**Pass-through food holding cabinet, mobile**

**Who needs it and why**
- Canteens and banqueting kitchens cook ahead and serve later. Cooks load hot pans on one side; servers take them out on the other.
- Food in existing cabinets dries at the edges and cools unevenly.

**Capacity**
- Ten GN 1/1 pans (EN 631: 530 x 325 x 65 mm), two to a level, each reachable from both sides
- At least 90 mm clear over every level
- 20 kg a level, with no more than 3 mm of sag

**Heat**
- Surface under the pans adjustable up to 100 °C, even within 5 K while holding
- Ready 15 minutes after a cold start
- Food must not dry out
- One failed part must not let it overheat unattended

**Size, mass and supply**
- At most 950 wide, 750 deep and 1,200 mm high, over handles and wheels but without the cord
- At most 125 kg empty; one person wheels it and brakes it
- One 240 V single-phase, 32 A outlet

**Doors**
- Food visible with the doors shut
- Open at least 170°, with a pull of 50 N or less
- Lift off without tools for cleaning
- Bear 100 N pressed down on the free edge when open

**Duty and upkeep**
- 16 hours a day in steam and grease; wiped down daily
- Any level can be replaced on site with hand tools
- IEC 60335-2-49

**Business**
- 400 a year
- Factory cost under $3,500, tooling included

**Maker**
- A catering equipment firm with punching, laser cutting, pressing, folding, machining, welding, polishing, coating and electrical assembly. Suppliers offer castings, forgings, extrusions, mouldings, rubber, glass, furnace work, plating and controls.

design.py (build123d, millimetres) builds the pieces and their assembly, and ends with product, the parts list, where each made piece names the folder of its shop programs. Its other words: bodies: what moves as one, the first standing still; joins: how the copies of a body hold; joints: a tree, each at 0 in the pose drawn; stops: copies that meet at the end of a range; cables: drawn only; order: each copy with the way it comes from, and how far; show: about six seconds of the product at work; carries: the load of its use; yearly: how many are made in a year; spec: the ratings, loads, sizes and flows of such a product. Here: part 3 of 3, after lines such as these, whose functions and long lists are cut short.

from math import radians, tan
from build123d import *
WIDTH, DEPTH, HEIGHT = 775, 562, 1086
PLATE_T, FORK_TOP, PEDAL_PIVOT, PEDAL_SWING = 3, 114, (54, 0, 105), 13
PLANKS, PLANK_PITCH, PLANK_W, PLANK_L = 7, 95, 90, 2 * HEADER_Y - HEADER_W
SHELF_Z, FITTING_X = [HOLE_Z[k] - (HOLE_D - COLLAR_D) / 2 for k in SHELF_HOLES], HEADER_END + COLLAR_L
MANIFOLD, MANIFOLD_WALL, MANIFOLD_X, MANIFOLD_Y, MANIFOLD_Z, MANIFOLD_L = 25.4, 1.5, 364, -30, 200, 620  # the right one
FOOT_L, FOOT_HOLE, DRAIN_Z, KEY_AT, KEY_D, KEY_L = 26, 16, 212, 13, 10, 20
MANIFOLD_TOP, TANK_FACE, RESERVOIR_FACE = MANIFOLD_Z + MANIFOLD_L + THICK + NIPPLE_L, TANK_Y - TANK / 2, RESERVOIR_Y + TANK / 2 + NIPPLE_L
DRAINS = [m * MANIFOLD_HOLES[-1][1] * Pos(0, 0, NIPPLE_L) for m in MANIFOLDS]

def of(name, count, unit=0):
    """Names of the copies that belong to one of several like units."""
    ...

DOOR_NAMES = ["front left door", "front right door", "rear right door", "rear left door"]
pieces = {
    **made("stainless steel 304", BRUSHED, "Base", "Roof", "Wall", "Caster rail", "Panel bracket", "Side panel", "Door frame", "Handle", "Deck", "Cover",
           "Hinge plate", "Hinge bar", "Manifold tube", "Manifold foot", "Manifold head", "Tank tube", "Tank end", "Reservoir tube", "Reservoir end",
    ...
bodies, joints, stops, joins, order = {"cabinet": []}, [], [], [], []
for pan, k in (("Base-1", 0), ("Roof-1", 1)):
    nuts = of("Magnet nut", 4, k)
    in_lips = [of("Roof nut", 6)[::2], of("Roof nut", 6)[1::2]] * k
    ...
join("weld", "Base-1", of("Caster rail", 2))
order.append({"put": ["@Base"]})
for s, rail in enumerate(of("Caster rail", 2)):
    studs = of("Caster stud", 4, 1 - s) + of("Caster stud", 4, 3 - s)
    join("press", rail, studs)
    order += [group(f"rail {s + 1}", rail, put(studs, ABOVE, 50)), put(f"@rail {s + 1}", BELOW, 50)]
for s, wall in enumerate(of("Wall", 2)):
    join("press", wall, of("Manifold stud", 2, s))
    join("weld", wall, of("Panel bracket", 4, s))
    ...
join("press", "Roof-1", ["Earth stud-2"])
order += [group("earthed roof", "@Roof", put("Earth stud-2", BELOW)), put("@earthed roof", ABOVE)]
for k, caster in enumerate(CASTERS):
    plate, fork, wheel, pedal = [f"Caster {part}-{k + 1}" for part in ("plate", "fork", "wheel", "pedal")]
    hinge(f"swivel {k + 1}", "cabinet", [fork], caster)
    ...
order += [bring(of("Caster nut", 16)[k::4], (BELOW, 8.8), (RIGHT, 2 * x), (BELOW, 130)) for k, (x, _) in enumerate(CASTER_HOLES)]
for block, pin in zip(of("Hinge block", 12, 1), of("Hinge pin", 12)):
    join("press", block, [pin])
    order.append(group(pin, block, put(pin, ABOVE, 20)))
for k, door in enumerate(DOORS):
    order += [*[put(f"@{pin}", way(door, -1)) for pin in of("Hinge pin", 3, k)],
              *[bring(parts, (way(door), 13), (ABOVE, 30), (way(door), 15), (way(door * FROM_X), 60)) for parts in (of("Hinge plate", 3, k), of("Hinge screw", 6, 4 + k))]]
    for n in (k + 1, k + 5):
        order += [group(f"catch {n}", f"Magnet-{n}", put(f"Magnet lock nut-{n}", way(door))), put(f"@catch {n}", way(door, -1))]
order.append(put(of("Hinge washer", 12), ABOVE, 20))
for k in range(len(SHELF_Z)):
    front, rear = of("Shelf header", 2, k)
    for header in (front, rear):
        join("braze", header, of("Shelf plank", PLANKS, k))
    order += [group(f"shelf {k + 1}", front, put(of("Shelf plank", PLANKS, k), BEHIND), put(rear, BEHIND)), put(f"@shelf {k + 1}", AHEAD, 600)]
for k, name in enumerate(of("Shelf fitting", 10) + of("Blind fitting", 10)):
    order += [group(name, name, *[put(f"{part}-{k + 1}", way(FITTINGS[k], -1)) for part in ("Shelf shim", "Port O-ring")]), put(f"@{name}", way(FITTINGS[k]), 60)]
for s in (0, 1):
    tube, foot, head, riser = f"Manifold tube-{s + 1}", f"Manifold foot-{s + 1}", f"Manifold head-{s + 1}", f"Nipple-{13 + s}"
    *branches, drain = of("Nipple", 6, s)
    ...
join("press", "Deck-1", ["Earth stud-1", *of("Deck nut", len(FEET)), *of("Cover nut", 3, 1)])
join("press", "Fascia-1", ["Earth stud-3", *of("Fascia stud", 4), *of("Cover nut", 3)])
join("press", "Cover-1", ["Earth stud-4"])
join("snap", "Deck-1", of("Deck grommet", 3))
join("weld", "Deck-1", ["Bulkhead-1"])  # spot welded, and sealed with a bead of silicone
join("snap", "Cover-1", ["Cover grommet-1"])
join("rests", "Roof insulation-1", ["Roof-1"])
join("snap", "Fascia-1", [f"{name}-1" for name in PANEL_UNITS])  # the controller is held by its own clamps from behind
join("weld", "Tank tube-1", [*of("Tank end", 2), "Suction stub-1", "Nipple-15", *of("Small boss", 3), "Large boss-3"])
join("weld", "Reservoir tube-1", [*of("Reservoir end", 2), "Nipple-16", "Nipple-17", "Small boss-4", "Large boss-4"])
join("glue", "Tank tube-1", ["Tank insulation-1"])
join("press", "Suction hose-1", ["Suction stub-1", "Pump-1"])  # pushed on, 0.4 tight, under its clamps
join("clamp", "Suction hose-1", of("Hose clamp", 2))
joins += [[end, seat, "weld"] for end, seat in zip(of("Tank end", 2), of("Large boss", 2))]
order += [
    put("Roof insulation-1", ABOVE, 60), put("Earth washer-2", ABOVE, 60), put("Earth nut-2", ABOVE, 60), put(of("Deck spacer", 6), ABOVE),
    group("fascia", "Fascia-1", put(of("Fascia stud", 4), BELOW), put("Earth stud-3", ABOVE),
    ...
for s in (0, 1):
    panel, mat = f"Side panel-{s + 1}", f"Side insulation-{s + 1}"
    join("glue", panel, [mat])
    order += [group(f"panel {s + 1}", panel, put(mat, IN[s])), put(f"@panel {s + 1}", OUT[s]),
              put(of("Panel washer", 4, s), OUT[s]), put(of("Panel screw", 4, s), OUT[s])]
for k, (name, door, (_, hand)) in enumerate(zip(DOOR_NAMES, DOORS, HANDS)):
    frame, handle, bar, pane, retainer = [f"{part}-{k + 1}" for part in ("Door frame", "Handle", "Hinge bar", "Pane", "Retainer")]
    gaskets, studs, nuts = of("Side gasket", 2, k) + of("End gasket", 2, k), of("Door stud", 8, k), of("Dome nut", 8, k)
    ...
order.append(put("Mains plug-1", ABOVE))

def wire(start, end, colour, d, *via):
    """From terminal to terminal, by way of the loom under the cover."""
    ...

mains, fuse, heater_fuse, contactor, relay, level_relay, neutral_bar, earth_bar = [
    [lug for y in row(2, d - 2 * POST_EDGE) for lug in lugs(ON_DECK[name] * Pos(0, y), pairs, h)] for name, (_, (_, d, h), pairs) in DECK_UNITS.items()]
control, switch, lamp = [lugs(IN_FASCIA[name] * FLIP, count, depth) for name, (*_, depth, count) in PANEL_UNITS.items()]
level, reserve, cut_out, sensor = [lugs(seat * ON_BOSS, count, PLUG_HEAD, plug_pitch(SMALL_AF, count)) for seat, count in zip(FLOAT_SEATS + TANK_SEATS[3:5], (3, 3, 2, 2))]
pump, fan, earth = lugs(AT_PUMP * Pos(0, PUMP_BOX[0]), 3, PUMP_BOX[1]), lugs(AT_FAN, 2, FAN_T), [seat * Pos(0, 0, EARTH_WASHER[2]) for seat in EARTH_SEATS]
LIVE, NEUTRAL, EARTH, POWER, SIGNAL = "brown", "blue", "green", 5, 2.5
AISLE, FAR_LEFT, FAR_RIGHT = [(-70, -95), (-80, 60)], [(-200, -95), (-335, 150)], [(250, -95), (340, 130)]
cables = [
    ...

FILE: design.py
    # The tank's float switches only the level relay's coil; its contact runs the pump, and through the cut-out the contactor
    wire(level[1], level_relay[0], LIVE, SIGNAL, *AISLE[::-1]), wire(level_relay[4], pump[0], LIVE, SIGNAL),
    wire(level_relay[4], cut_out[0], LIVE, SIGNAL, *AISLE), wire(cut_out[1], contactor[5], LIVE, SIGNAL, *AISLE[::-1]),

    # The reservoir's float lights the lamp while the cabinet still runs, and a top-up at the filler puts it out; the dropped relay lights it too
    *[wire(lug, lamp[0], LIVE, SIGNAL, AISLE[0], (260, -190)) for lug in (reserve[2], level_relay[5])],
    # The controller reads the thermocouple and pulses the relay. The thermocouple's own lead runs unbroken to the controller, where the
    # cold junction lies: black iron to plus, white constantan to minus (IEC 60584-3)
    *[wire(sensor[k], control[2 + k], colour, SIGNAL, *AISLE[::-1]) for k, colour in enumerate(("black", "white"))],
    *[wire(control[4 + k], relay[k], "red", SIGNAL, (120, -195), (-100, -210)) for k in (0, 1)]]

DELIVERY, RETURN = [[s * MANIFOLD_X, s * MANIFOLD_Y, MANIFOLD_TOP - 5] for s in (-1, 1)]
product = {
    "name": "Pass-through food holding cabinet", "yearly": 400, "pieces": pieces,
    "bodies": bodies, "joins": joins, "joints": joints, "stops": stops, "cables": cables, "order": order,
    "show": [{"move": {"brake 1": PEDAL_SWING, "brake 2": PEDAL_SWING}, "seconds": 0.5}, {"light": True, "seconds": 0.6},
             {"move": {DOOR_NAMES[0]: 115, DOOR_NAMES[1]: 115}, "seconds": 1.7},
             {"move": {DOOR_NAMES[2]: 115, DOOR_NAMES[3]: 115}, "seconds": 1.6}, {"move": dict.fromkeys(DOOR_NAMES, 0), "seconds": 1.8}],
    "carries": [{"on": of("Shelf plank", PLANKS * len(SHELF_Z)), "newtons": 225 * len(SHELF_Z)}],
    "spec": {"size": [WIDTH, None, HEIGHT], "volts": 240, "watts": 6700, "hot": {"Heater-1": 140, "Heater-2": 140},  # the sheaths, in fluid at 110 C
             "loads": [{"in": copy, "bar": 1.5} for copy in ("Tank tube-1", "Manifold tube-1", "Shelf plank-1")],
             # The water is half inhibited propylene glycol
             "flows": [{"of": "water", "bar": 1.5, "in": DELIVERY, "out": RETURN, "bore": 5},
                       {"of": "water", "in": DELIVERY, "out": list((DRAINS[1] * Pos(0, 0, 2 * KEY_AT + 12)).position),
                        "open": {"drain 2": 90}, "shut": {"drain 2": 0}, "bore": 5}]},
}
